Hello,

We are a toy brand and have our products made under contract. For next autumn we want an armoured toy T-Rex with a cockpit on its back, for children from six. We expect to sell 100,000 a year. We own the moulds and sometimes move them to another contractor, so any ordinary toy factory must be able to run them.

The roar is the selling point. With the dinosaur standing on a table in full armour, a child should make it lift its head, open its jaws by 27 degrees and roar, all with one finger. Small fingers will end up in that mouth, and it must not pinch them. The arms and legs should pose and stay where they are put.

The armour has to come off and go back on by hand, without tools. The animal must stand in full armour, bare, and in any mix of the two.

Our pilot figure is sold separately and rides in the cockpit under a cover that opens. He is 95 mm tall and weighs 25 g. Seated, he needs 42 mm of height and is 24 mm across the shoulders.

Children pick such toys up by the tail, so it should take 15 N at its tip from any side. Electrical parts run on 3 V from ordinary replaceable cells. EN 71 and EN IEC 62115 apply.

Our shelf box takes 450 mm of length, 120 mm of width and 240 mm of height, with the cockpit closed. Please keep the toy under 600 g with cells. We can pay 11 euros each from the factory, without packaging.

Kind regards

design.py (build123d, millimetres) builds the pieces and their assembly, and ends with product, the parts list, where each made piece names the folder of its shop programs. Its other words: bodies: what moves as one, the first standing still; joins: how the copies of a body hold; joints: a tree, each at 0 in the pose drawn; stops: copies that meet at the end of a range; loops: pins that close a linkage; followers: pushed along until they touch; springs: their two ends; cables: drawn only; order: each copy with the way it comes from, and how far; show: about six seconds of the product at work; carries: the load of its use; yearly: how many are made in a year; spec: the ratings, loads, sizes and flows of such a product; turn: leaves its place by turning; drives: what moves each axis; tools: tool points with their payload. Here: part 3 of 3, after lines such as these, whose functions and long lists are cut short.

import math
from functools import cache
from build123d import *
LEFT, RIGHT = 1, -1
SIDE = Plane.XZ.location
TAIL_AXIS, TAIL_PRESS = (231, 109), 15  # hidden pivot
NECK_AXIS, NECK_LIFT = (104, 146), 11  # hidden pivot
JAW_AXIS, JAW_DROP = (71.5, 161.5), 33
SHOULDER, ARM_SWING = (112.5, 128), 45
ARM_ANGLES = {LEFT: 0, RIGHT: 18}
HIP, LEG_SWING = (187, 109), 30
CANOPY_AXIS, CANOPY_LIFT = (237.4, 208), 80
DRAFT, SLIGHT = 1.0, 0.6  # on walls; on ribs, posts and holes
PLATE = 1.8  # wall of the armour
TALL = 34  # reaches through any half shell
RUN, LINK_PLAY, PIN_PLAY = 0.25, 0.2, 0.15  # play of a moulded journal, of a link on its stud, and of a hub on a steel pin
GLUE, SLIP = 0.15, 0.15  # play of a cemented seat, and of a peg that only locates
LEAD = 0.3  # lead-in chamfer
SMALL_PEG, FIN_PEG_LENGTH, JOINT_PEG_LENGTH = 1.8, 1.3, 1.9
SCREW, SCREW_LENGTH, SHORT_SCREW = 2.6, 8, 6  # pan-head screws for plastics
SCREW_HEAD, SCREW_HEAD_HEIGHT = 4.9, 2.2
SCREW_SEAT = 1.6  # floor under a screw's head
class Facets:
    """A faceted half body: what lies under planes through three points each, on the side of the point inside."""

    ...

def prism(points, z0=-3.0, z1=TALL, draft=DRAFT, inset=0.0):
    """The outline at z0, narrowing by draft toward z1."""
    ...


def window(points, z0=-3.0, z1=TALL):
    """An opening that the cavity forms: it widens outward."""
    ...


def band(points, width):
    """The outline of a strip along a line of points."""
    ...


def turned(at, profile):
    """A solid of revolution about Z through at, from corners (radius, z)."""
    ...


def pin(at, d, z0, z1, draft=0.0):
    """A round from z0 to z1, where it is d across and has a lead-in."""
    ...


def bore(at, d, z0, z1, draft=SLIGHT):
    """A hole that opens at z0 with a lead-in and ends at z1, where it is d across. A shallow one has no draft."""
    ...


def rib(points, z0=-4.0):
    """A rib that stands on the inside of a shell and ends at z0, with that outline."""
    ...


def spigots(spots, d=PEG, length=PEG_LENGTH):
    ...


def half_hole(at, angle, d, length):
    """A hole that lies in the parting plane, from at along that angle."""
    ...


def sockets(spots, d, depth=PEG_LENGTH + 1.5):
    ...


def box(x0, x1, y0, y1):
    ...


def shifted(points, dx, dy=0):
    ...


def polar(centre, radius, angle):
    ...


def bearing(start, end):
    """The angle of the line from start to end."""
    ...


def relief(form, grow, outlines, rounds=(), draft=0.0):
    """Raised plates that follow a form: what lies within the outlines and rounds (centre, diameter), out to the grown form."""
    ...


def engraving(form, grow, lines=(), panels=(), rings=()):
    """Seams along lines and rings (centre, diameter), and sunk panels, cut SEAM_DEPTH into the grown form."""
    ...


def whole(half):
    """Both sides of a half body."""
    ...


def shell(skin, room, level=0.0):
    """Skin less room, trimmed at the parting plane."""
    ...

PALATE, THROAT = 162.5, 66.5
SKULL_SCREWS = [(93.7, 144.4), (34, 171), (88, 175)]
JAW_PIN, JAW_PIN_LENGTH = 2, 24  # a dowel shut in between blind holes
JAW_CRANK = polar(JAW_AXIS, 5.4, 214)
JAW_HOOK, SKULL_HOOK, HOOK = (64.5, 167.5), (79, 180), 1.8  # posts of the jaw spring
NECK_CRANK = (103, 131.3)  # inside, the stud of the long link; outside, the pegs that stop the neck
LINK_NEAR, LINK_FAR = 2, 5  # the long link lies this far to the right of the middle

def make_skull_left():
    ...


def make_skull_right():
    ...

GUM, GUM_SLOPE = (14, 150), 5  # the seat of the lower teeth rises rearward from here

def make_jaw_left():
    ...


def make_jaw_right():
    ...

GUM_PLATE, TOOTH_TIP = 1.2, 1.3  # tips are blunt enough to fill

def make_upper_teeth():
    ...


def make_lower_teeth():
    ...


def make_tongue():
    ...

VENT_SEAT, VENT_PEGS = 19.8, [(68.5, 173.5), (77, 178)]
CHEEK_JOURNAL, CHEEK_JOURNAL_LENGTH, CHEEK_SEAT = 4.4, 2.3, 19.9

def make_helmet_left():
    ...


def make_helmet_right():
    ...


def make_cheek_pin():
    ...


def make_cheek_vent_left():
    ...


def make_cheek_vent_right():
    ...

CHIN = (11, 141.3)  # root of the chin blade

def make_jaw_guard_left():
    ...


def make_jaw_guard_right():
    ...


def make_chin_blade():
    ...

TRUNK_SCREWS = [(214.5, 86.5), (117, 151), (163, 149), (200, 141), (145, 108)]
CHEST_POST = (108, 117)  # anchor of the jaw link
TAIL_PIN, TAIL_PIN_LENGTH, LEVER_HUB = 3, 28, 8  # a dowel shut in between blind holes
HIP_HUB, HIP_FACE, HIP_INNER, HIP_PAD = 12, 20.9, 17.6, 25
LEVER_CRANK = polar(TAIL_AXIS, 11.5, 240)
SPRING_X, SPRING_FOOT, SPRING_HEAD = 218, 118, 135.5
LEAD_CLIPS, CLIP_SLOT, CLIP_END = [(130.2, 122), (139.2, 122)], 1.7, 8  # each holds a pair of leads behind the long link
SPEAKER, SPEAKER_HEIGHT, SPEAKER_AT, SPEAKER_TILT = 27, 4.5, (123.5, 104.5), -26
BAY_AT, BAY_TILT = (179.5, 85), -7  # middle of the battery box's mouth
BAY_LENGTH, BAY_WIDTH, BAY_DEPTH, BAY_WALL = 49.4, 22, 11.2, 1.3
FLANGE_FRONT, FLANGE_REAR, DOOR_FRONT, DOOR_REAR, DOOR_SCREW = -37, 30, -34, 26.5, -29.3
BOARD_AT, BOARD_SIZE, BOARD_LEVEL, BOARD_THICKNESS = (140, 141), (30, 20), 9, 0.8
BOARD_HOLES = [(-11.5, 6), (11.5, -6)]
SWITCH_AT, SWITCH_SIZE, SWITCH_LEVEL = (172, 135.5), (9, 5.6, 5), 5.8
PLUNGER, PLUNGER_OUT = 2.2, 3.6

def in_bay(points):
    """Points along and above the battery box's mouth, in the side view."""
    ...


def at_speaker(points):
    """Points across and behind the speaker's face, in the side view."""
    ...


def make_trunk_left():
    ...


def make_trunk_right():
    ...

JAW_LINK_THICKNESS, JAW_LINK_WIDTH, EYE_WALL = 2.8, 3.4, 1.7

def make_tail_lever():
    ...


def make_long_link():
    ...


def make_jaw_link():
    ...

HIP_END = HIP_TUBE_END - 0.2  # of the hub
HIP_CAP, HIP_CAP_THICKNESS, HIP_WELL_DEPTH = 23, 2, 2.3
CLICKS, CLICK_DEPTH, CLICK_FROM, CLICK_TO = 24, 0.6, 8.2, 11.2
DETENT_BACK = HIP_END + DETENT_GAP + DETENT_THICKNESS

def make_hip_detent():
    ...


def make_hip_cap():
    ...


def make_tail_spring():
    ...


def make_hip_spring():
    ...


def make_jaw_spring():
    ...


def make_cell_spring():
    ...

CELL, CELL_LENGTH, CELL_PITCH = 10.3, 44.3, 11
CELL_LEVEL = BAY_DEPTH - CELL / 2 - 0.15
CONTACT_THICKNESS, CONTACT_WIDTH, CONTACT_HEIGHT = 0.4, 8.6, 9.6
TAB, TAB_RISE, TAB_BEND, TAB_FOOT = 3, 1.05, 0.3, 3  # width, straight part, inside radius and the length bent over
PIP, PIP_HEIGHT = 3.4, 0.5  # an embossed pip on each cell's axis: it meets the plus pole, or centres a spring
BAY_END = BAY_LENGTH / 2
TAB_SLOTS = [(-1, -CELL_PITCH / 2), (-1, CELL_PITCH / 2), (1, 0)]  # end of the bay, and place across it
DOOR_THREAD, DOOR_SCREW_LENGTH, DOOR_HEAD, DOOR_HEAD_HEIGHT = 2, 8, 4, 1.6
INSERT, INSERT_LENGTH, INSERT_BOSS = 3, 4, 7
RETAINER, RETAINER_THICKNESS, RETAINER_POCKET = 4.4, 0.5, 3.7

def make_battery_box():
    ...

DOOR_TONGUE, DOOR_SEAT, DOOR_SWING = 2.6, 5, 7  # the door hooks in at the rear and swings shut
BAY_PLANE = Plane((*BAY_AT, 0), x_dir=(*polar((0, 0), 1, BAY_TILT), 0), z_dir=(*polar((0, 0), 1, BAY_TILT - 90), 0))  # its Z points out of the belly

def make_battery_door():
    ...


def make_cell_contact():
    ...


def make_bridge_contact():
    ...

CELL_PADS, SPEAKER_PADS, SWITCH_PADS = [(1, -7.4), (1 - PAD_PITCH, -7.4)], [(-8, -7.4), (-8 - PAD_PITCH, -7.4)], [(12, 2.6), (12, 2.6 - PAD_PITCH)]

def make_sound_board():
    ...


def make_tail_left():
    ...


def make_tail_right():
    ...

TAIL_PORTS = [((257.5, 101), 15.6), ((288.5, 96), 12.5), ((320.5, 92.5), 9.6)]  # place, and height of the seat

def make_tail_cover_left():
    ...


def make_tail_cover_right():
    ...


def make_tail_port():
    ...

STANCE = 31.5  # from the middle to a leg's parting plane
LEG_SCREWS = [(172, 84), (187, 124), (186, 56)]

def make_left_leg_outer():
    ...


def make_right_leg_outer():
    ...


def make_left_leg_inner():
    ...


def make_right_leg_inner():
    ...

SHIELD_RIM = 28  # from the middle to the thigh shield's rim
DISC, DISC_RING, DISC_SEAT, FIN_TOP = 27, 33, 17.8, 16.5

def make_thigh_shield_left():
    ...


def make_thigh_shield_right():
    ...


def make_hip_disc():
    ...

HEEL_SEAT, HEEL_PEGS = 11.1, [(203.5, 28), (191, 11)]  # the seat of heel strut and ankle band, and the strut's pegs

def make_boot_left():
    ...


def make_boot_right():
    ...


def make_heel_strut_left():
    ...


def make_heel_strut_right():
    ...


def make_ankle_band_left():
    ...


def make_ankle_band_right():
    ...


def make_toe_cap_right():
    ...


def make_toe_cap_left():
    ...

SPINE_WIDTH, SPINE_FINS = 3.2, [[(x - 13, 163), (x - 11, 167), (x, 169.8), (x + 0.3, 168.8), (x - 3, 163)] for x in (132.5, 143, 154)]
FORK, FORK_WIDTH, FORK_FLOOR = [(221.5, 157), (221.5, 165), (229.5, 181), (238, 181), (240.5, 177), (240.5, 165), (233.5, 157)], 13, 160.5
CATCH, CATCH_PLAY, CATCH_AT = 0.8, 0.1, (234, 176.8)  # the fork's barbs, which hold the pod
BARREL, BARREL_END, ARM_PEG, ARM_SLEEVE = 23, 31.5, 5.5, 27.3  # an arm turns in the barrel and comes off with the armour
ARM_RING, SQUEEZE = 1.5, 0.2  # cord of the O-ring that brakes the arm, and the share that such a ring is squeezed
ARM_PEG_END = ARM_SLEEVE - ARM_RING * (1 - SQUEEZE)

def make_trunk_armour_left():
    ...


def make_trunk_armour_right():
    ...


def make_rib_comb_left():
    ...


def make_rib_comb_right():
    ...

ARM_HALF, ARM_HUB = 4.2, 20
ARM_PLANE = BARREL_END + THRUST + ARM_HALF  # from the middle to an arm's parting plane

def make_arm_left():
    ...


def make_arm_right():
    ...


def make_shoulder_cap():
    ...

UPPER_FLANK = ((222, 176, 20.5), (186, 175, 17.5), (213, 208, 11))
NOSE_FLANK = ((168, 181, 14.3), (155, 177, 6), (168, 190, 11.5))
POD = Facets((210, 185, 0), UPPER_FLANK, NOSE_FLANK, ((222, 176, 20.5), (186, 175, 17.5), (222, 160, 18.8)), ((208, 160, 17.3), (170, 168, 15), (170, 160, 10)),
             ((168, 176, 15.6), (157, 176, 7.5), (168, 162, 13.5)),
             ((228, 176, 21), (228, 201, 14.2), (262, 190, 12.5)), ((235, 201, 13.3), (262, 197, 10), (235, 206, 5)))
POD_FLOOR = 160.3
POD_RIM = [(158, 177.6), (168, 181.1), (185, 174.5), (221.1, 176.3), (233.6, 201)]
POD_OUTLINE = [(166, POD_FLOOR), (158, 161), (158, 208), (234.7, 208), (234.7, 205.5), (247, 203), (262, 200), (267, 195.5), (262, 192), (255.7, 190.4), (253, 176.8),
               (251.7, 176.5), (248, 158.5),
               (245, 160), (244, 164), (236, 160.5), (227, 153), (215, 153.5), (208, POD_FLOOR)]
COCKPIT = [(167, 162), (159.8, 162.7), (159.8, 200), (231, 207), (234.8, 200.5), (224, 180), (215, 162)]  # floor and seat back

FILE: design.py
TOWER_ROOM = [(205, POD_FLOOR + 0.05), (216.3, POD_FLOOR + 0.05), (225.6, 179.3), (237, 201), (237.4, 202.6), (247, 201.2), (259, 198.5), (259, 193), (254, 191.3),
              (251.4, 178.3), (250, 177), (247.8, 166), (241.3, 166), (241.3, 150), (205, 150)]
# The step on the first fin stops the open canopy
POD_FINS = [[(239, 202.5), (239, 212.4), (243, 213.4), (243.8, 214.3), (261, 214.8), (261.3, 213.5), (252, 211), (246.5, 201)],
            [(250, 200), (257, 209.5), (270.3, 209.8), (270.5, 208.5), (261, 206), (257, 198)]]
POD_FIN_WIDTH, KNUCKLE, HINGE_GAP = 2.6, 6.4, 3.1
CANOPY_PIN, CANOPY_RING = 4, 1  # an O-ring on each trunnion holds the canopy open
KNUCKLE_HALF = HINGE_GAP - CANOPY_RING * (1 - SQUEEZE)
HINGE_CHEEK, HINGE_WIDTH = [(233.9, 202), (233.9, 211.6, 3.4), (241.8, 211.6, 3.4), (243.8, 201.5)], 6.4
HINGE_SLOT = box(230, 241, 204.4, 216)
POD_SEATS = [box(228.5, 239, 180.9, 182.3), box(240.45, 241.85, 165, 178), [(219, 167), (222.6, 167), (223.3, 168.4), (219, 168.4)],
             [(224.3, 178), (228.1, 178), (228.8, 179.4), (224.3, 179.4)]]  # ribs that locate the fork
POD_TAB = box(190.3, 199.7, 158.4, 161)  # drops into the notch in the spine
POD_PEGS = [(246.5, 209.5), (262, 196)]
POD_LAMPS = [((225, 170), 7.8), ((233.2, 172), 7.8), ((241.4, 174), 7.8)]
POD_PLATES = [[(166, 171), (169, 176.5), (174, 174.5), (172.5, 170.5), (168, 169)], [(209, 159), (219, 162.5), (226, 154.5), (215.5, 154.5)],
              [(224, 177), (234.5, 196), (238, 195.5), (235, 184)]]
POD_LOUVRES = [[(x, 163.5), (x + 2.5, 172.5)] for x in (185, 188, 191, 194, 197)]
POD_SEAMS = [[(180, 162), (183, 174)], [(212, 164), (218, 174.5)], [(201, 169.5), (210, 168.5)], [(229, 177.5), (248, 183.5)],
             *([(x, 163), (x + 0.8, 166.5)] for x in (171, 173.7, 176.4))]
THRUSTERS = [((254.3, 183.25), -11.3), ((249.8, 167), -11.6)]  # foot on the pod's back, and the way it points
THRUSTER_SIZES = [(13.5, 9), (19, 9)]  # diameter and length
THRUSTER_PEG = 4


@cache
def pod_skin():
    with BuildPart() as skin:
        add(POD())
        add(engraving(POD, 0, POD_SEAMS), mode=Mode.SUBTRACT)
        add(relief(POD, 0.7, POD_PLATES + [band(line, 1.5) for line in POD_LOUVRES], [((243.5, 191), 11)]))
        add(relief(POD, 2.4, [], [*POD_LAMPS, ((243.5, 191), 6)]))
        add(engraving(POD, 2.4, rings=[(at, d - 3) for at, d in POD_LAMPS] + [((243.5, 191), 2.6)]), mode=Mode.SUBTRACT)
        add(engraving(POD, 0.7, [[(212 + step, 158.5 - step * 0.7), (219 + step * 0.7, 161 - step * 0.9)] for step in (1.5, 4)]), mode=Mode.SUBTRACT)
        add(prism(POD_OUTLINE), mode=Mode.INTERSECT)
        add(prism([(150, 174.8), *POD_RIM, (235.2, 212), (150, 212)], draft=0), mode=Mode.SUBTRACT)
        add([prism(fin, -1, POD_FIN_WIDTH, 5) for fin in POD_FINS] + [prism(HINGE_CHEEK, -1.2, HINGE_WIDTH), prism(POD_TAB, -1.1, SPINE_WIDTH, 0)])
    return skin.part


@cache
def pod_room():
    x, y = CATCH_AT
    with BuildPart() as room:
        add([prism(COCKPIT), prism(TOWER_ROOM)])
        add(POD(-PLATE), mode=Mode.INTERSECT)
        add(rib(box(x - 4, x + 2.5, y - 1.5, y + 0.25), FORK_WIDTH + CATCH_PLAY), mode=Mode.SUBTRACT)
        add([rib(seat, FORK_WIDTH - PLATE) for seat in POD_SEATS], mode=Mode.SUBTRACT)
        add(prism(HINGE_SLOT, -2, HINGE_GAP, 0))
        add(bore(CANOPY_AXIS, CANOPY_PIN + RUN, HINGE_GAP, HINGE_WIDTH - 1))
        for at, angle in THRUSTERS:
            add(half_hole(polar(at, -4, angle), angle, THRUSTER_PEG + GLUE, 5))
    return room.part


def make_pod_left():
    with BuildPart() as part:
        add(shell(pod_skin(), pod_room()))
        add(spigots(POD_PEGS, SMALL_PEG, FIN_PEG_LENGTH))
    return part.part


def make_pod_right():
    with BuildPart() as part:
        add(shell(pod_skin(), pod_room()))
        add(sockets(POD_PEGS, SMALL_PEG + GLUE, FIN_PEG_LENGTH + 0.15), mode=Mode.SUBTRACT)
        mirror(about=Plane.XY, mode=Mode.REPLACE)
    return part.part


def thruster(d, length):
    r = d / 2
    with BuildPart() as part:
        with BuildSketch(Plane.XZ):
            Polygon((0, 0), (r, 0), (r - 0.1, length * 0.45), (r - 0.6, length * 0.5), (r - 0.7, length * 0.75), (r - 1.8, length), (r - 3, length), (r - 3.2, 1.6),
                    (2, 1.6), (1.5, 4), (0, 4), align=None)
        revolve(axis=Axis.Z)
        add(spigots([(0, 0)], THRUSTER_PEG, 2.4))
    return part.part


def make_upper_thruster():
    return thruster(*THRUSTER_SIZES[0])


def make_lower_thruster():
    return thruster(*THRUSTER_SIZES[1])


CANOPY_ROOF = [(154.5, 177), (164.5, 187), (185, 201), (221.5, 215.5), (233, 213.8), (233.6, 201)]
CANOPY = Facets((205, 190, 0), UPPER_FLANK, NOSE_FLANK, *[((*a, 0), (*b, 0), (*a, 1)) for a, b in zip(CANOPY_ROOF[:4], CANOPY_ROOF[1:5])],
                ((185, 200, 10.5), (221, 211.5, 10.6), (221.5, 215.5, 5.5)))
CANOPY_RIM = [(154.5, 177), (158, 177.8), (168, 181.3), (185, 174.7), (221, 176.5), (233.4, 201), (233.6, CANOPY_AXIS[1])]
SIDE_PANE = [(173, 185.5), (188, 198.3), (213, 207.5), (226, 201.5), (211, 182.5), (187, 180)]
ROOF_PANE = [(169, -8), (186, -7.3), (214, -5), (214, 5), (186, 7.3), (169, 8)]  # in plan
FRAME, GLAZING, GLAZING_TOP = 1.4, 1.2, 213.2


def across(points, inset=0.0):
    """A side outline drawn right across the canopy."""
    return prism(points, -TALL, TALL, 0, inset)


def under_canopy():
    """All that lies below the canopy's rim."""
    return across([(120, 177), *CANOPY_RIM, (270, CANOPY_AXIS[1]), (270, 140), (120, 140)])


def side_windows():
    return [window(SIDE_PANE, 6, 2 * TALL), window(SIDE_PANE, 6, 2 * TALL).mirror(Plane.XY)]


def canopy_hinge():
    """A knuckle with two trunnions that run in the pod's cheeks."""
    end = HINGE_WIDTH - 1.2
    x, y = CANOPY_AXIS
    neck = prism([(x - 4.4, y - 2.8), (x, y - 2.4), (x, y + 2.4), (x - 4.4, y + 2.8)], 0.2 - KNUCKLE_HALF, KNUCKLE_HALF - 0.2, 0)
    right = [(KNUCKLE / 2, KNUCKLE_HALF), (CANOPY_PIN / 2, KNUCKLE_HALF), (CANOPY_PIN / 2, end - LEAD), (CANOPY_PIN / 2 - LEAD, end), (0, end)]
    return neck + turned(CANOPY_AXIS, [(r, -z) for r, z in right[::-1]] + right)


@cache
def canopy_skin():
    with BuildPart() as skin:
        add(whole(CANOPY()))
        add(across([(155.3, 160), (232.4, 160), (233.6, CANOPY_AXIS[1]), (232.8, 220), (157, 220)]), mode=Mode.INTERSECT)
        add(Plane.XZ.offset(-180).location * prism(ROOF_PANE, 0, -50, -DRAFT), mode=Mode.SUBTRACT)
        add(canopy_hinge())
    return skin.part


@cache
def canopy_room():
    with BuildPart() as room:
        add(whole(CANOPY(-FRAME)))
        add(across([(140, 150), (240, 150), (240, 203), (230.4, 203), (230.1, 220), (140, 220)]), mode=Mode.INTERSECT)
    return room.part


def make_canopy_frame():
    with BuildPart() as part:
        add(canopy_skin())
        add([canopy_room(), *side_windows()], mode=Mode.SUBTRACT)
        add(under_canopy() - canopy_hinge(), mode=Mode.SUBTRACT)
    return part.part


@cache
def glazing_skin():
    with BuildPart() as skin:
        add(whole(CANOPY(-FRAME - GLUE / 2)))
        add(across([(164.5, 160), (230, 160), (228.5, GLAZING_TOP), (166.5, GLAZING_TOP)]), mode=Mode.INTERSECT)
    return skin.part


@cache
def glazing_room():
    return whole(CANOPY(-FRAME - GLAZING)) & across(box(140, 260, 150, GLAZING_TOP - GLAZING))


def make_canopy_glazing():
    with BuildPart() as part:
        add(glazing_skin())
        add([glazing_room(), under_canopy()], mode=Mode.SUBTRACT)
    return part.part


# ---------------------------------------------------------------- bought parts


def revolved(profile):
    with BuildPart() as part:
        with BuildSketch(Plane.XZ):
            Polygon(*profile, align=None)
        revolve(axis=Axis.Z)
    return part.part


def tapping_screw(length):
    return revolved([(0, -length), (0.25, -length), (SCREW / 2, 0.8 * SCREW - length), (SCREW / 2, 0), (SCREW_HEAD / 2, 0), (SCREW_HEAD / 2, 1.25),
                     (1.65, SCREW_HEAD_HEIGHT), (0, SCREW_HEAD_HEIGHT)])


def dowel(d, length):
    return revolved([(0, 0), (0.4 * d, 0), (d / 2, 0.1 * d), (d / 2, length - 0.1 * d), (0.4 * d, length), (0, length)])


def make_screw():
    return tapping_screw(SCREW_LENGTH)


def make_short_screw():
    return tapping_screw(SHORT_SCREW)


def make_door_screw():
    r, tip = DOOR_THREAD / 2, -DOOR_SCREW_LENGTH
    return revolved([(0, tip), (r - 0.25, tip), (r, tip + 0.25), (r, 0), (DOOR_HEAD / 2, 0), (DOOR_HEAD / 2, 0.7), (1.2, DOOR_HEAD_HEIGHT), (0, DOOR_HEAD_HEIGHT)])


def make_door_insert():
    return revolved(box(DOOR_THREAD / 2, INSERT / 2, -INSERT_LENGTH, 0))


def make_retaining_washer():
    return revolved(box(DOOR_THREAD / 2, RETAINER / 2, 0, RETAINER_THICKNESS))


def make_tail_pin():
    return dowel(TAIL_PIN, TAIL_PIN_LENGTH)


def make_jaw_pin():
    return dowel(JAW_PIN, JAW_PIN_LENGTH)


WASHER_THICKNESS = 0.8


def make_washer():
    return revolved(box(1.6, 4.5, 0, WASHER_THICKNESS))


def o_ring(d, cord):
    with BuildPart() as part:
        Torus((d + cord) / 2, cord / 2)
    return part.part


def make_arm_ring():
    return o_ring(ARM_PEG, ARM_RING)


def make_canopy_ring():
    return o_ring(CANOPY_PIN, CANOPY_RING)


def make_cell():
    return revolved([(0, 0), (4.75, 0), (CELL / 2, 0.5), (CELL / 2, 42.6), (4.75, 43.1), (1.85, 43.1), (1.85, CELL_LENGTH), (0, CELL_LENGTH)])


def make_speaker():
    r = SPEAKER / 2
    return revolved([(0, 0.6), (5, 1.2), (r - 1.5, 0.6), (r - 1.5, 0), (r, 0), (r, 2.7), (7, 2.7), (6.5, SPEAKER_HEIGHT), (0, SPEAKER_HEIGHT)])


PLUNGER_STEM = 2


def make_switch():
    length, height, width = SWITCH_SIZE
    with BuildPart() as part:
        Box(length, height, width)
        with Locations(Plane.YZ.offset(length / 2)):
            Hole(PLUNGER / 2 + 0.05, PLUNGER_STEM + PLUNGER_OUT)
        with Locations(*[(x, height / 2 + 1.2, width / 2 - 1) for x in (-2.5, 2.5)]):
            Box(1.2, 2.4, 0.3)
    return part.part


def make_switch_plunger():
    with BuildPart() as part:
        add(pin((0, 0), PLUNGER, -PLUNGER_STEM, PLUNGER_OUT))
    return part.part


# ---------------------------------------------------------------- assembly


def world(at, z=0.0):
    """A point of the side view, z to the figure's left, in the product's frame."""
    return [at[0], -z, at[1]]

def out(side, at=(0, 0), z=0.0):
    """The place of a piece whose Z points out to that side, z from the middle."""
    return SIDE * Pos(*at, side * z) * Rot(0 if side == LEFT else 180, 0, 0)


def aside(z):
    return SIDE * Pos(0, 0, z)


def pointing(at, angle, z=0.0):
    """The place of a piece whose Z points along that angle in the side view."""
    return SIDE * Plane((*at, z), x_dir=(0, 0, 1), z_dir=(*polar((0, 0), 1, angle), 0)).location


SIDES = (LEFT, RIGHT)
BAY = Pos(*world(BAY_AT)) * Rot(0, -BAY_TILT, 0)
DOOR = SIDE * BAY_PLANE.location
GUMS = Pos(*world(GUM)) * Rot(0, -GUM_SLOPE, 0)
ARM_POSE = {side: Pos(*world(SHOULDER)) * Rot(0, -angle, 0) * Pos(*world(SHOULDER)).inverse() for side, angle in ARM_ANGLES.items()}
BOARD = aside(-BOARD_LEVEL) * Pos(*BOARD_AT)
SWITCH = aside(SWITCH_SIZE[2] / 2 - SWITCH_LEVEL) * Pos(*SWITCH_AT)
HOOK_ANGLE = bearing(JAW_HOOK, SKULL_HOOK)
CELL_END = BAY_END - CONTACT_THICKNESS  # the contacts' faces


def on_end(end, y):
    """The place of a contact against that end of the bay."""
    return BAY * Plane((end * BAY_END, y, BAY_DEPTH - CONTACT_HEIGHT), x_dir=(0, -end, 0), z_dir=(-end, 0, 0)).location


def along_cell(way, start):
    """The place of a piece on the axis of the cell whose plus points that way."""
    return BAY * Plane((way * start, way * CELL_PITCH / 2, CELL_LEVEL), x_dir=(0, 1, 0), z_dir=(way, 0, 0)).location


if __name__ == "__main__":
    screw, short_screw = make_screw(), make_short_screw()
    hip_detent, hip_spring, hip_cap, hip_disc = make_hip_detent(), make_hip_spring(), make_hip_cap(), make_hip_disc()
    boot_left, boot_right, toes_left, toes_right = make_boot_left(), make_boot_right(), make_toe_cap_left(), make_toe_cap_right()
    heel_left, heel_right, band_left, band_right = make_heel_strut_left(), make_heel_strut_right(), make_ankle_band_left(), make_ankle_band_right()
    tail_port, shoulder_cap, cheek_pin, washer = make_tail_port(), make_shoulder_cap(), make_cheek_pin(), make_washer()
    arm_ring, canopy_ring = make_arm_ring(), make_canopy_ring()
    cell, cell_spring, cell_contact = make_cell(), make_cell_spring(), make_cell_contact()
    assembly = Compound(children=[
        SIDE * make_trunk_right(),  # Trunk right-1
        SIDE * make_trunk_left(),  # Trunk left-1
        *[out(LEFT, at, SCREW_SEAT) * screw for at in TRUNK_SCREWS],  # Trunk screw
        BAY * make_battery_box(),  # Battery box-1
        DOOR * make_battery_door(),  # Battery door-1
        DOOR * Pos(DOOR_SCREW, 0, DOOR_SEAT) * make_door_screw(),  # Door screw-1
        DOOR * Pos(DOOR_SCREW, 0, 0.1) * make_retaining_washer(),  # Retaining washer-1
        DOOR * Pos(DOOR_SCREW, 0, 0) * make_door_insert(),  # Door insert-1
        *[on_end(*slot) * cell_contact for slot in TAB_SLOTS[:2]],  # Cell contact
        on_end(*TAB_SLOTS[2]) * make_bridge_contact(),  # Bridge contact-1
        *[along_cell(way, -CELL_END) * cell_spring for way in (1, -1)],  # Cell spring
        *[along_cell(way, CELL_END - PIP_HEIGHT - CELL_LENGTH) * cell for way in (1, -1)],  # Cell
        BOARD * make_sound_board(),  # Sound board-1
        *[BOARD * Pos(*at, BOARD_THICKNESS) * short_screw for at in BOARD_HOLES],  # Board screw
        pointing(SPEAKER_AT, SPEAKER_TILT + 90) * make_speaker(),  # Speaker-1
        SWITCH * make_switch(),  # Switch-1
        SWITCH * Plane.YZ.offset(SWITCH_SIZE[0] / 2).location * make_switch_plunger(),  # Switch plunger-1
        SIDE * make_tail_lever(),  # Tail lever-1
        out(LEFT, TAIL_AXIS, -TAIL_PIN_LENGTH / 2) * make_tail_pin(),  # Tail pin-1
        pointing((SPRING_X, SPRING_FOOT), 90) * make_tail_spring(),  # Tail spring-1
        aside(-LINK_FAR) * make_long_link(),  # Long link-1
        aside(-JAW_LINK_THICKNESS / 2) * make_jaw_link(),  # Jaw link-1
        SIDE * make_skull_right(),  # Skull right-1
        SIDE * make_skull_left(),  # Skull left-1
        *[out(LEFT, at, SCREW_SEAT) * screw for at in SKULL_SCREWS],  # Skull screw
        Pos(0, 0, PALATE) * Rot(180, 0, 0) * make_upper_teeth(),  # Upper teeth-1
        SIDE * make_jaw_right(),  # Jaw right-1
        SIDE * make_jaw_left(),  # Jaw left-1
        GUMS * make_lower_teeth(),  # Lower teeth-1
        GUMS * Pos(0, 0, GUM_PLATE) * make_tongue(),  # Tongue-1
        out(LEFT, JAW_AXIS, -JAW_PIN_LENGTH / 2) * make_jaw_pin(),  # Jaw pin-1
        pointing(polar(JAW_HOOK, HOOK / 2, HOOK_ANGLE), HOOK_ANGLE) * make_jaw_spring(),  # Jaw spring-1
        SIDE * make_tail_right(),  # Tail right-1
        SIDE * make_tail_left(),  # Tail left-1
        aside(STANCE) * make_left_leg_outer(),  # Left leg outer-1
        aside(STANCE) * make_left_leg_inner(),  # Left leg inner-1
        aside(-STANCE) * make_right_leg_outer(),  # Right leg outer-1
        aside(-STANCE) * make_right_leg_inner(),  # Right leg inner-1
        *[out(-side, at, SCREW_SEAT - STANCE) * screw for side in SIDES for at in LEG_SCREWS],  # Leg screw
        *[out(-side, HIP, -DETENT_BACK) * hip_detent for side in SIDES],  # Hip detent
        *[out(side, HIP, DETENT_BACK) * hip_spring for side in SIDES],  # Hip spring
        *[out(side, HIP, HIP_END - HIP_CAP_THICKNESS) * hip_cap for side in SIDES],  # Hip cap
        *[out(-side, HIP, HIP_CAP_THICKNESS - HIP_WELL_DEPTH - HIP_END) * screw for side in SIDES],  # Hip screw
        SIDE * make_helmet_left(),  # Helmet left-1
        SIDE * make_helmet_right(),  # Helmet right-1
        aside(VENT_SEAT) * make_cheek_vent_left(),  # Cheek vent left-1
        aside(-VENT_SEAT) * make_cheek_vent_right(),  # Cheek vent right-1
        SIDE * make_jaw_guard_left(),  # Jaw guard left-1
        SIDE * make_jaw_guard_right(),  # Jaw guard right-1
        *[out(side, JAW_AXIS, CHEEK_SEAT + CHEEK_JOURNAL_LENGTH) * cheek_pin for side in SIDES],  # Cheek pin
        pointing(CHIN, 180) * make_chin_blade(),  # Chin blade-1
        SIDE * make_trunk_armour_left(),  # Trunk armour left-1
        SIDE * make_trunk_armour_right(),  # Trunk armour right-1
        SIDE * make_rib_comb_left(),  # Rib comb left-1
        SIDE * make_rib_comb_right(),  # Rib comb right-1
        ARM_POSE[LEFT] * aside(ARM_PLANE) * make_arm_left(),  # Arm left-1
        ARM_POSE[RIGHT] * aside(-ARM_PLANE) * make_arm_right(),  # Arm right-1
        *[out(side, SHOULDER, ARM_PLANE + ARM_HALF) * shoulder_cap for side in SIDES],  # Shoulder cap
        *[out(side, SHOULDER, (ARM_SLEEVE + ARM_PEG_END) / 2) * arm_ring for side in SIDES],  # Arm ring
        *[out(-side, SHOULDER, -ARM_PEG_END) * washer for side in SIDES],  # Arm washer
        *[out(-side, SHOULDER, WASHER_THICKNESS - ARM_PEG_END) * short_screw for side in SIDES],  # Arm screw
        aside(SHIELD_RIM) * make_thigh_shield_left(),  # Thigh shield left-1
        aside(-SHIELD_RIM) * make_thigh_shield_right(),  # Thigh shield right-1
        *[out(side, HIP, SHIELD_RIM + DISC_SEAT) * hip_disc for side in SIDES],  # Hip disc
        *[aside(side * STANCE) * boot_left for side in SIDES],  # Boot left
        *[aside(side * STANCE) * boot_right for side in SIDES],  # Boot right
        *[aside(side * STANCE + HEEL_SEAT) * heel_left for side in SIDES],  # Heel strut left
        *[aside(side * STANCE - HEEL_SEAT) * heel_right for side in SIDES],  # Heel strut right
        *[aside(side * STANCE) * band_left for side in SIDES],  # Ankle band left
        *[aside(side * STANCE) * band_right for side in SIDES],  # Ankle band right
        *[Pos(0, -side * STANCE, 0) * Rot(180, 0, 0) * toes_left for side in SIDES],  # Toe cap left
        *[Pos(0, -side * STANCE, 0) * toes_right for side in SIDES],  # Toe cap right
        SIDE * make_tail_cover_left(),  # Tail cover left-1
        SIDE * make_tail_cover_right(),  # Tail cover right-1
        *[out(side, at, seat) * tail_port for side in SIDES for at, seat in TAIL_PORTS],  # Tail port
        SIDE * make_pod_left(),  # Pod left-1
        SIDE * make_pod_right(),  # Pod right-1
        pointing(*THRUSTERS[0]) * make_upper_thruster(),  # Upper thruster-1
        pointing(*THRUSTERS[1]) * make_lower_thruster(),  # Lower thruster-1
        SIDE * make_canopy_frame(),  # Canopy frame-1
        SIDE * make_canopy_glazing(),  # Canopy glazing-1
        *[out(side, CANOPY_AXIS, (KNUCKLE_HALF + HINGE_GAP) / 2) * canopy_ring for side in SIDES],  # Canopy ring
    ])


# ---------------------------------------------------------------- product

BROWN, RED, SILVER, BLACK, IVORY, NATURAL = "#96583a plastic", "#c8101c plastic", "#c6c8cc plastic", "#141414 plastic", "#f0ead8 plastic", "white plastic"


def made(material, finish, *names, **more):
    return {name: {"folder": name.lower().replace(" ", "_"), "material": material, "finish": finish, **more} for name in names}


def both(*names):
    return [f"{name} {side}" for name in names for side in ("left", "right")]


def copies(name, first, last):
    return [f"{name}-{k}" for k in range(first, last + 1)]


def single(*names):
    return [f"{name}-1" for name in names]


PIECES = {
    **made("ABS", BROWN, *both("Trunk", "Skull", "Jaw"), "Left leg outer", "Left leg inner", "Right leg outer", "Right leg inner", "Battery box", "Battery door", "Hip cap"),
    **made("PVC", BROWN, *both("Tail")),
    **made("PVC", IVORY, "Upper teeth", "Lower teeth"),
    **made("PVC", "#a8323c plastic", "Tongue"),
    **made("acetal (POM)", NATURAL, "Tail lever", "Long link", "Jaw link", "Hip detent"),
    **made("ABS", RED, *both("Helmet", "Jaw guard", "Trunk armour", "Thigh shield", "Boot", "Pod"), "Canopy frame"),
    **made("PVC", RED, *both("Arm", "Tail cover")),
    **made("ABS", SILVER, *both("Cheek vent", "Rib comb", "Ankle band", "Toe cap"), "Chin blade", "Shoulder cap", "Hip disc", "Tail port", "Upper thruster",
           "Lower thruster"),
    **made("ABS", BLACK, *both("Heel strut"), "Cheek pin", "Canopy glazing"),
    **made("stainless steel 304", "stainless steel", "Tail spring", "Hip spring", "Jaw spring"),
    **made("spring steel", "nickel", "Cell spring"),
    **made("brass C260", "nickel", "Cell contact", "Bridge contact", set=True),
    **made("FR4", "green plastic", "Sound board"),
    **{name: {"bought": f"TAPPING {SCREW}x{SCREW_LENGTH}", "finish": "blackened steel"}
       for name in ("Trunk screw", "Skull screw", "Leg screw", "Hip screw")},
    "Door screw": {"bought": f"ISO7045 M{DOOR_THREAD}x{DOOR_SCREW_LENGTH}", "finish": "blackened steel"},
    "Door insert": {"bought": f"INSERT M{DOOR_THREAD}x{INSERT_LENGTH}"},
    "Retaining washer": {"bought": "nylon retaining washer for M2, 4.4 x 0.5", "finish": "white plastic", "material": "PA6", "grams": 0.01},
    **{name: {"bought": f"TAPPING {SCREW}x{SHORT_SCREW}"} for name in ("Board screw", "Arm screw")},
    "Arm washer": {"bought": "large washer 3.2 x 9 x 0.8, DIN 9021", "finish": "zinc steel", "material": "mild steel S235", "grams": 0.35},
    "Arm ring": {"bought": f"ORING {ARM_PEG}x{ARM_RING}"},
    "Canopy ring": {"bought": f"ORING {CANOPY_PIN}x{CANOPY_RING}"},
    "Tail pin": {"bought": f"ISO2338 {TAIL_PIN}x{TAIL_PIN_LENGTH}"},
    "Jaw pin": {"bought": f"ISO2338 {JAW_PIN}x{JAW_PIN_LENGTH}"},
    "Cell": {"bought": "CELL AAA"},
    "Speaker": {"bought": "speaker 27 mm 8 ohm 0.5 W", "finish": "black plastic", "material": "ABS", "grams": 4},
    "Switch": {"bought": "detector push switch, normally open, 3 mm travel, 12 V 50 mA", "finish": "black plastic", "material": "PA6", "grams": 0.4},
    "Switch plunger": {"bought": "detector push switch, normally open, 3 mm travel, 12 V 50 mA", "finish": "white plastic", "material": "acetal (POM)", "grams": 0.03},
}
ACROSS, UP, DOWN, AHEAD = [0, 1, 0], [0, 0, 1], [0, 0, -1], [-1, 0, 0]
HAND = {LEFT: "left", RIGHT: "right"}
NUMBER = {LEFT: 1, RIGHT: 2}  # which copy lies on that side
BITE = 27  # degrees that the jaw opens at a full press of the tail
PILOT_MASS = 0.025  # kg, the figure that rides in the pod
LEAD_WIRE = 0.8  # 30 AWG


def toward(side):
    return [0, -side, 0]


def own(side, *names):
    return [f"{name}-{NUMBER[side]}" for name in names]


def third(side, name):
    """The three copies on that side."""
    return copies(name, 3 * NUMBER[side] - 2, 3 * NUMBER[side])


def leg_halves(side):
    return single(f"{HAND[side].title()} leg outer", f"{HAND[side].title()} leg inner")


def boot_half(side, face):
    """The pieces on that face of that leg's foot."""
    return own(side, *(f"{name} {HAND[face]}" for name in ("Boot", "Heel strut", "Ankle band", "Toe cap")))


def hinge(name, on, moves, at, span=None, axis=ACROSS, z=0.0, **more):
    return {"name": name, "type": "hinge", "on": on, "moves": moves, "at": world(at, z), "axis": axis, **({"range": span} if span else {}), **more}


def put(names, way, travel=60):
    return {"put": [names] if isinstance(names, str) else names, "from": way, "travel": travel}


def group(name, first, *steps):
    return {"group": name, "steps": [{"put": [first]}, *steps]}


def leg_joins(side):
    hand, (outer, inner) = HAND[side], leg_halves(side)
    joins = [[f"Thigh shield {hand}-1", outer, "snap"], [*own(side, "Hip disc"), f"Thigh shield {hand}-1", "glue"], [*own(side, "Hip cap"), inner, "press"],
             [*own(side, *both("Boot")), "glue"]]
    for face in SIDES:
        boot, *fittings = boot_half(side, face)
        joins += [[boot, outer if face == side else inner, "snap"], *([fitting, boot, "glue"] for fitting in fittings)]
    return joins


def side_joins(side):
    hand = HAND[side]
    snapped = [("Helmet", "Skull"), ("Jaw guard", "Jaw"), ("Trunk armour", "Trunk"), ("Tail cover", "Tail"), ("Pod", "Trunk armour")]
    glued = [("Cheek vent", "Helmet"), ("Rib comb", "Trunk armour")]
    shared = [("Upper teeth", "Skull"), ("Lower teeth", "Jaw"), ("Chin blade", "Jaw guard"), ("Upper thruster", "Pod"), ("Lower thruster", "Pod")]
    return [*([f"{a} {hand}-1", f"{b} {hand}-1", how] for pairs, how in ((snapped, "snap"), (glued, "glue")) for a, b in pairs),
            *([f"{a}-1", f"{b} {hand}-1", "glue"] for a, b in shared),
            *([port, f"Tail cover {hand}-1", "glue"] for port in third(side, "Tail port")),
            [*own(side, "Shoulder cap"), f"Arm {hand}-1", "glue"], [*own(side, "Cheek pin"), f"Helmet {hand}-1", "glue"], *leg_joins(side)]


def leg_steps(side):
    """A leg, built aside."""
    outer, inner = leg_halves(side)
    return group(f"{HAND[side]} leg", outer, put(inner, toward(-side)), put(third(side, "Leg screw"), toward(-side)))


def boot_steps(side):
    """A boot is glued up aside, and slides on from the toes."""
    name, steps = f"{HAND[side]} boot", []
    for face in SIDES:
        boot, heel, strap, toes = boot_half(side, face)
        steps += [put(heel, toward(face)), put(strap, toward(face)), put(toes, DOWN, 30)]
    return [group(name, *own(side, "Boot right"), put(own(side, "Boot left"), FROM_LEFT), *steps), put(f"@{name}", AHEAD, 100)]


def hip_steps(side):
    """The leg goes into its half of the trunk; spring, detent and cap follow from inside."""
    return [put(f"@{HAND[side]} leg", toward(side)), *[put(own(side, name), toward(-side)) for name in ("Hip spring", "Hip detent", "Hip cap", "Hip screw")]]


def shield_steps(side):
    name = f"{HAND[side]} shield"
    return [group(name, f"Thigh shield {HAND[side]}-1", put(own(side, "Hip disc"), toward(side))), put(f"@{name}", toward(side))]


def armour_steps(side):
    """A half of the trunk armour with its arm and ribs, built aside."""
    hand = HAND[side]
    return group(f"{hand} armour", f"Trunk armour {hand}-1", put(f"Rib comb {hand}-1", toward(side)), put(f"Arm {hand}-1", toward(side)),
                 put(own(side, "Shoulder cap"), toward(side)),
                 *[put(own(side, name), toward(-side)) for name in ("Arm ring", "Arm washer", "Arm screw")])


def lead(colour, pad, face, *way):
    """A lead from a pad on that face of the board, through points (place, z, direction) to its terminal."""
    (start,) = shifted([pad], *BOARD_AT)
    level = (BOARD_THICKNESS if face == LEFT else 0) - BOARD_LEVEL
    return {"d": LEAD_WIRE, "finish": f"{colour} rubber", "through": [["trunk", world(at, z), heading] for at, z, heading in ((start, level, toward(face)), *way)]}


def clipped(clip, hand):
    """The points of a lead above and below its clip, on that hand of the slot."""
    return [(at, -CLIP_END - 3.6, DOWN) for at in shifted([(hand * LEAD_WIRE / 2, rise) for rise in (2.5, -1.5)], *LEAD_CLIPS[clip])]


FROM_LEFT = toward(LEFT)
JAW_UP, UP_AND_BACK = (world(polar((0, 0), 1, angle)) for angle in (90 + GUM_SLOPE, 60))
BAY_REAR, BAY_FRONT = (world(polar((0, 0), way, BAY_TILT)) for way in (1, -1))
BAY_DOWN, SPEAKER_DOWN = (world(polar((0, 0), 1, tilt - 90)) for tilt in (BAY_TILT, SPEAKER_TILT))
(CELL_TAB,) = in_bay([(TAB_FOOT - BAY_END, BAY_DEPTH + TAB_RISE + TAB_BEND + CONTACT_THICKNESS)])
(SPEAKER_TAG,) = at_speaker([(9, 2.7)])
SWITCH_TAGS = shifted([(-2.5, 5.2), (2.5, 5.2)], *SWITCH_AT)
SWITCH_TAG_LEVEL = SWITCH_SIZE[2] - 1 - SWITCH_LEVEL

product = {
    "name": "Armoured T-Rex with cockpit pod",
    "yearly": 100000,
    "pieces": PIECES,
    "bodies": {
        "trunk": single(*both("Trunk")),
        "tail": [*single("Tail lever", *both("Tail", "Tail cover")), *copies("Tail port", 1, 6)],
        "long link": single("Long link"),
        "head": [*single(*both("Skull", "Helmet", "Cheek vent"), "Upper teeth", "Jaw pin"), *copies("Skull screw", 1, len(SKULL_SCREWS)), *copies("Cheek pin", 1, 2)],
        "jaw": single(*both("Jaw", "Jaw guard"), "Lower teeth", "Tongue", "Chin blade"),
        "jaw link": single("Jaw link"),
        "plunger": single("Switch plunger"),
        "canopy": [*single("Canopy frame", "Canopy glazing"), *copies("Canopy ring", 1, 2)],
        **{f"{HAND[side]} arm": [f"Arm {HAND[side]}-1", *own(side, "Shoulder cap", "Arm ring", "Arm washer", "Arm screw")] for side in SIDES},
        **{f"{HAND[side]} leg": [*leg_halves(side), *third(side, "Leg screw"), f"Thigh shield {HAND[side]}-1", *own(side, "Hip disc", "Hip cap", "Hip screw"),
                                 *boot_half(side, LEFT), *boot_half(side, RIGHT)] for side in SIDES},
        **{f"{HAND[side]} detent": own(side, "Hip detent") for side in SIDES},
    },
    # Seven whole pieces of armour clip on and come off by hand: the helmet with its hinged jaw guard, the trunk's saddle with the arms, the tail cover,
    # two thigh shields and two boots. All but the shields are glued up from halves.
    "joins": [
        *[[*single(*both(name)), "glue"] for name in ("Jaw", "Tail", "Pod", "Helmet", "Jaw guard", "Trunk armour", "Tail cover")],
        *[[*single(*pair), "glue"] for pair in (("Tongue", "Lower teeth"), ("Canopy glazing", "Canopy frame"), ("Switch", "Trunk right"), ("Speaker", "Trunk right"))],
        [*single("Door insert", "Battery box"), "press"],
        [*single("Retaining washer", "Door screw"), "press"],
        *[[plate, "Battery box-1", "stake"] for plate in (*copies("Cell contact", 1, 2), "Bridge contact-1")],
        ["Cell spring-1", "Cell contact-2", "solder"],
        ["Cell spring-2", "Bridge contact-1", "solder"],
        *side_joins(LEFT),
        *side_joins(RIGHT),
    ],
    # Neck and jaw follow the tail. Their ranges are those of links without play; with play the jaw opens by BITE from where the teeth meet
    "joints": [
        hinge("tail", "trunk", "tail", TAIL_AXIS, [0, TAIL_PRESS], holds_by="hand"),
        hinge("link", "tail", "long link", LEVER_CRANK, z=-(LINK_NEAR + LINK_FAR) / 2),
        hinge("neck", "trunk", "head", NECK_AXIS, [0, NECK_LIFT]),
        hinge("jaw", "head", "jaw", JAW_AXIS, [0, JAW_DROP], toward(LEFT)),
        hinge("jaw link", "trunk", "jaw link", CHEST_POST),
        {"name": "switch", "type": "slide", "on": "trunk", "moves": "plunger", "at": world(SWITCH_AT, SWITCH_SIZE[2] / 2 - SWITCH_LEVEL), "axis": AHEAD, "range": [0, 3]},
        hinge("canopy", "trunk", "canopy", CANOPY_AXIS, [0, CANOPY_LIFT], holds_by=single("Canopy ring", "Pod left")),
        *[hinge(f"{HAND[side]} shoulder", "trunk", f"{HAND[side]} arm", SHOULDER, [pose - ARM_SWING, pose + ARM_SWING], z=side * BARREL_END,
                holds_by=[*own(side, "Arm ring"), f"Trunk armour {HAND[side]}-1"])
          for side, pose in ARM_ANGLES.items()],
        *[hinge(f"{HAND[side]} hip", "trunk", f"{HAND[side]} leg", HIP, [-LEG_SWING, LEG_SWING], z=side * HIP_FACE,
                holds_by=own(side, "Hip detent", "Hip cap"), lifted=True) for side in SIDES],
        *[{"name": f"{HAND[side]} click", "type": "slide", "on": "trunk", "moves": f"{HAND[side]} detent", "at": world(HIP, side * DETENT_BACK),
           "axis": toward(side), "range": [0, CLICK_DEPTH]} for side in SIDES],
    ],
    "loops": [{"between": ["long link", "head"], "at": world(NECK_CRANK, -(LINK_NEAR + LINK_FAR) / 2), "axis": ACROSS},
              {"between": ["jaw link", "jaw"], "at": world(JAW_CRANK), "axis": ACROSS}],  # the jaw spring keeps the stud at the outer end of its slot
    "stops": [
        *[{"joint": "tail", "at": angle, "between": single("Tail lever", "Trunk right")} for angle in (0, TAIL_PRESS)],
        *[{"joint": "neck", "at": angle, "between": single("Skull right", "Trunk right")} for angle in (0, NECK_LIFT)],
        {"joint": "jaw", "at": JAW_DROP, "between": single("Jaw right", "Skull right")},
        *[{"joint": f"{HAND[side]} hip", "at": end, "between": [leg_halves(side)[1], f"Trunk {HAND[side]}-1"]} for side in SIDES for end in (-LEG_SWING, LEG_SWING)],
        *[{"joint": "canopy", "at": angle, "between": single("Canopy frame", "Pod right")} for angle in (0, CANOPY_LIFT)],
        *[{"joint": f"{HAND[side]} shoulder", "at": pose + end, "between": [f"Arm {HAND[side]}-1", f"Trunk armour {HAND[side]}-1"]} for side, pose in ARM_ANGLES.items()
          for end in (-ARM_SWING, ARM_SWING)],
    ],
    "drives": [],  # every axis is worked by hand
    "followers": [
        {"joint": "switch", "between": single("Switch plunger", "Long link"), "toward": -1},
        *[{"joint": f"{HAND[side]} click", "between": own(side, "Hip detent", "Hip cap"), "toward": -1} for side in SIDES],
    ],
    "springs": [
        {"copy": "Tail spring-1", "from": ["tail", world((SPRING_X, SPRING_FOOT))], "to": ["trunk", world((SPRING_X, SPRING_HEAD))]},
        {"copy": "Jaw spring-1", "from": ["jaw", world(polar(JAW_HOOK, HOOK / 2, HOOK_ANGLE))], "to": ["head", world(polar(SKULL_HOOK, -HOOK / 2, HOOK_ANGLE))]},
        *[{"copy": f"Hip spring-{NUMBER[side]}", "from": ["trunk", world(HIP, side * HIP_INNER)],
           "to": [f"{HAND[side]} detent", world(HIP, side * DETENT_BACK)]} for side in SIDES],
    ],
    # One rail: 3 V from two LR03 cells in series, 0.4 A at most, on the red and black leads; a resettable 0.5 A fuse on the board lies in the red one.
    # The voice chip's two PWM outputs work a MOSFET bridge, which drives the 8 ohm speaker through the yellow pair; the tail switch reaches its trigger input through the blue pair.
    # The chip sleeps after each sound. All leads stay in the trunk and cross no joint.
    "cables": [
        lead("red", CELL_PADS[0], RIGHT, *clipped(1, 1), ((151, 114.5), -6, [0.7, -0.6, -0.3]), (CELL_TAB, CELL_PITCH / 2, BAY_DOWN)),
        lead("black", CELL_PADS[1], RIGHT, *clipped(1, -1), ((150, 112.8), -9.5, [0.8, -0.2, -0.4]), (CELL_TAB, -CELL_PITCH / 2, BAY_DOWN)),
        lead("yellow", SPEAKER_PADS[0], RIGHT, *clipped(0, 1), ((133, 113), -4, [0.2, -0.8, -0.5]), (SPEAKER_TAG, 3, SPEAKER_DOWN)),
        lead("yellow", SPEAKER_PADS[1], RIGHT, *clipped(0, -1), ((132, 112), -8, [0.3, -0.5, -0.8]), (SPEAKER_TAG, -3, SPEAKER_DOWN)),
        lead("blue", SWITCH_PADS[0], LEFT, ((168, 144.6), -2, [1, 0, 0]), (SWITCH_TAGS[1], SWITCH_TAG_LEVEL, DOWN)),
        lead("blue", SWITCH_PADS[1], LEFT, ((163, 143.2), -2.5, [1, 0, 0.1]), (SWITCH_TAGS[0], SWITCH_TAG_LEVEL, DOWN)),
    ],
    "order": [
        {"put": ["Trunk right-1"]},
        leg_steps(RIGHT),
        *hip_steps(RIGHT),
        group("sprung contact", "Cell contact-2", put("Cell spring-1", BAY_REAR, 20)),
        group("sprung bridge", "Bridge contact-1", put("Cell spring-2", BAY_FRONT, 20)),
        group("battery box", "Battery box-1", *[put(name, BAY_DOWN, 25) for name in ("Door insert-1", "Cell contact-1", "@sprung contact", "@sprung bridge")]),
        put("@battery box", FROM_LEFT),
        put(single("Sound board", "Speaker"), FROM_LEFT),
        put(copies("Board screw", 1, 2), FROM_LEFT),
        put(single("Switch", "Switch plunger"), FROM_LEFT),
        group("jaw", "Jaw right-1", put(single("Jaw link", "Jaw spring"), FROM_LEFT), put("Jaw left-1", FROM_LEFT), put("Lower teeth-1", JAW_UP), put("Tongue-1", JAW_UP)),
        group("head", "Skull right-1", put("Upper teeth-1", DOWN), put(single("Jaw pin", "Long link"), FROM_LEFT), put("@jaw", FROM_LEFT), put("Skull left-1", FROM_LEFT),
              put(copies("Skull screw", 1, len(SKULL_SCREWS)), FROM_LEFT)),
        put("@head", FROM_LEFT),
        put("Tail pin-1", FROM_LEFT),
        group("tail", "Tail right-1", put("Tail lever-1", FROM_LEFT), put("Tail left-1", FROM_LEFT)),
        put("@tail", FROM_LEFT),
        put("Tail spring-1", FROM_LEFT),
        leg_steps(LEFT),
        group("left side", "Trunk left-1", *hip_steps(LEFT)),
        put("@left side", FROM_LEFT),
        put(copies("Trunk screw", 1, len(TRUNK_SCREWS)), FROM_LEFT),
        *[armour_steps(side) for side in SIDES],
        group("saddle", "@right armour", put("@left armour", FROM_LEFT)),
        {"put": ["@saddle"], "path": [[14, 0, 3], [0, 0, 90]]},  # sprung over the back behind the neck, then slid forward
        group("tail cover", "Tail cover right-1", put("Tail cover left-1", FROM_LEFT), *[put(third(side, "Tail port"), toward(side)) for side in SIDES]),
        put("@tail cover", UP_AND_BACK),
        group("helmet", "Helmet right-1", put("Helmet left-1", FROM_LEFT), *[put(f"Cheek vent {HAND[side]}-1", toward(side)) for side in SIDES]),
        put("@helmet", UP),
        group("jaw guard", "Jaw guard right-1", put("Chin blade-1", FROM_LEFT), put("Jaw guard left-1", FROM_LEFT)),
        put("@jaw guard", AHEAD, 90),
        *[put(own(side, "Cheek pin"), toward(side)) for side in SIDES],
        *[step for side in SIDES for step in (*boot_steps(side), *shield_steps(side))],
        group("canopy", "Canopy frame-1", put("Canopy glazing-1", DOWN), *[put(own(side, "Canopy ring"), toward(side)) for side in SIDES]),
        group("pod", "Pod right-1", put("@canopy", FROM_LEFT), put("Pod left-1", FROM_LEFT),
              *[put(f"{name} thruster-1", world(polar((0, 0), 1, angle))) for name, (_, angle) in zip(("Upper", "Lower"), THRUSTERS)]),
        put("@pod", UP),
        put(copies("Cell", 1, 2), BAY_DOWN, 30),
        group("door", "Battery door-1", put("Door screw-1", BAY_DOWN, 30), put("Retaining washer-1", [-v for v in BAY_DOWN], 30)),
        {"put": ["@door"], "path": [[-DOOR_TONGUE, 0, 0], [6 * v for v in BAY_DOWN], [-120, 0, -10]],
         "turn": {"at": world(*in_bay([(DOOR_REAR + DOOR_TONGUE, 0)])), "axis": ACROSS, "angle": -DOOR_SWING}},
    ],
    "show": [
        {"move": {"tail": TAIL_PRESS, "left shoulder": 40, "right shoulder": 55}, "seconds": 0.8},
        {"move": {"tail": 0, "left shoulder": -30, "right shoulder": -15}, "seconds": 0.6},
        {"move": {"tail": TAIL_PRESS, "left shoulder": 0, "right shoulder": 0}, "seconds": 0.6},
        {"move": {"tail": 0, "canopy": CANOPY_LIFT}, "seconds": 1},
        {"move": {"canopy": 0}, "seconds": 0.8},
        {"move": {"left hip": LEG_SWING, "right hip": -LEG_SWING / 2}, "seconds": 0.8},
        {"move": {"left hip": -LEG_SWING / 2, "right hip": LEG_SWING}, "seconds": 0.9},
        {"move": {"left hip": 0, "right hip": 0}, "seconds": 0.6},
    ],
    "tools": [{"on": "Pod right-1", "at": world(COCKPIT[-1]), "payload_kg": PILOT_MASS}],
    "carries": [{"on": single(*both("Pod")), "newtons": round(9.81 * PILOT_MASS, 2)}],
    "spec": {"size": [400, 100, 220], "grams": 537, "volts": 3, "work": [{"drive": "tail", "by": "finger", "out": "jaw", "travel": BITE}],
             "loads": [{"joint": "tail", "newtons": 15}]},
}
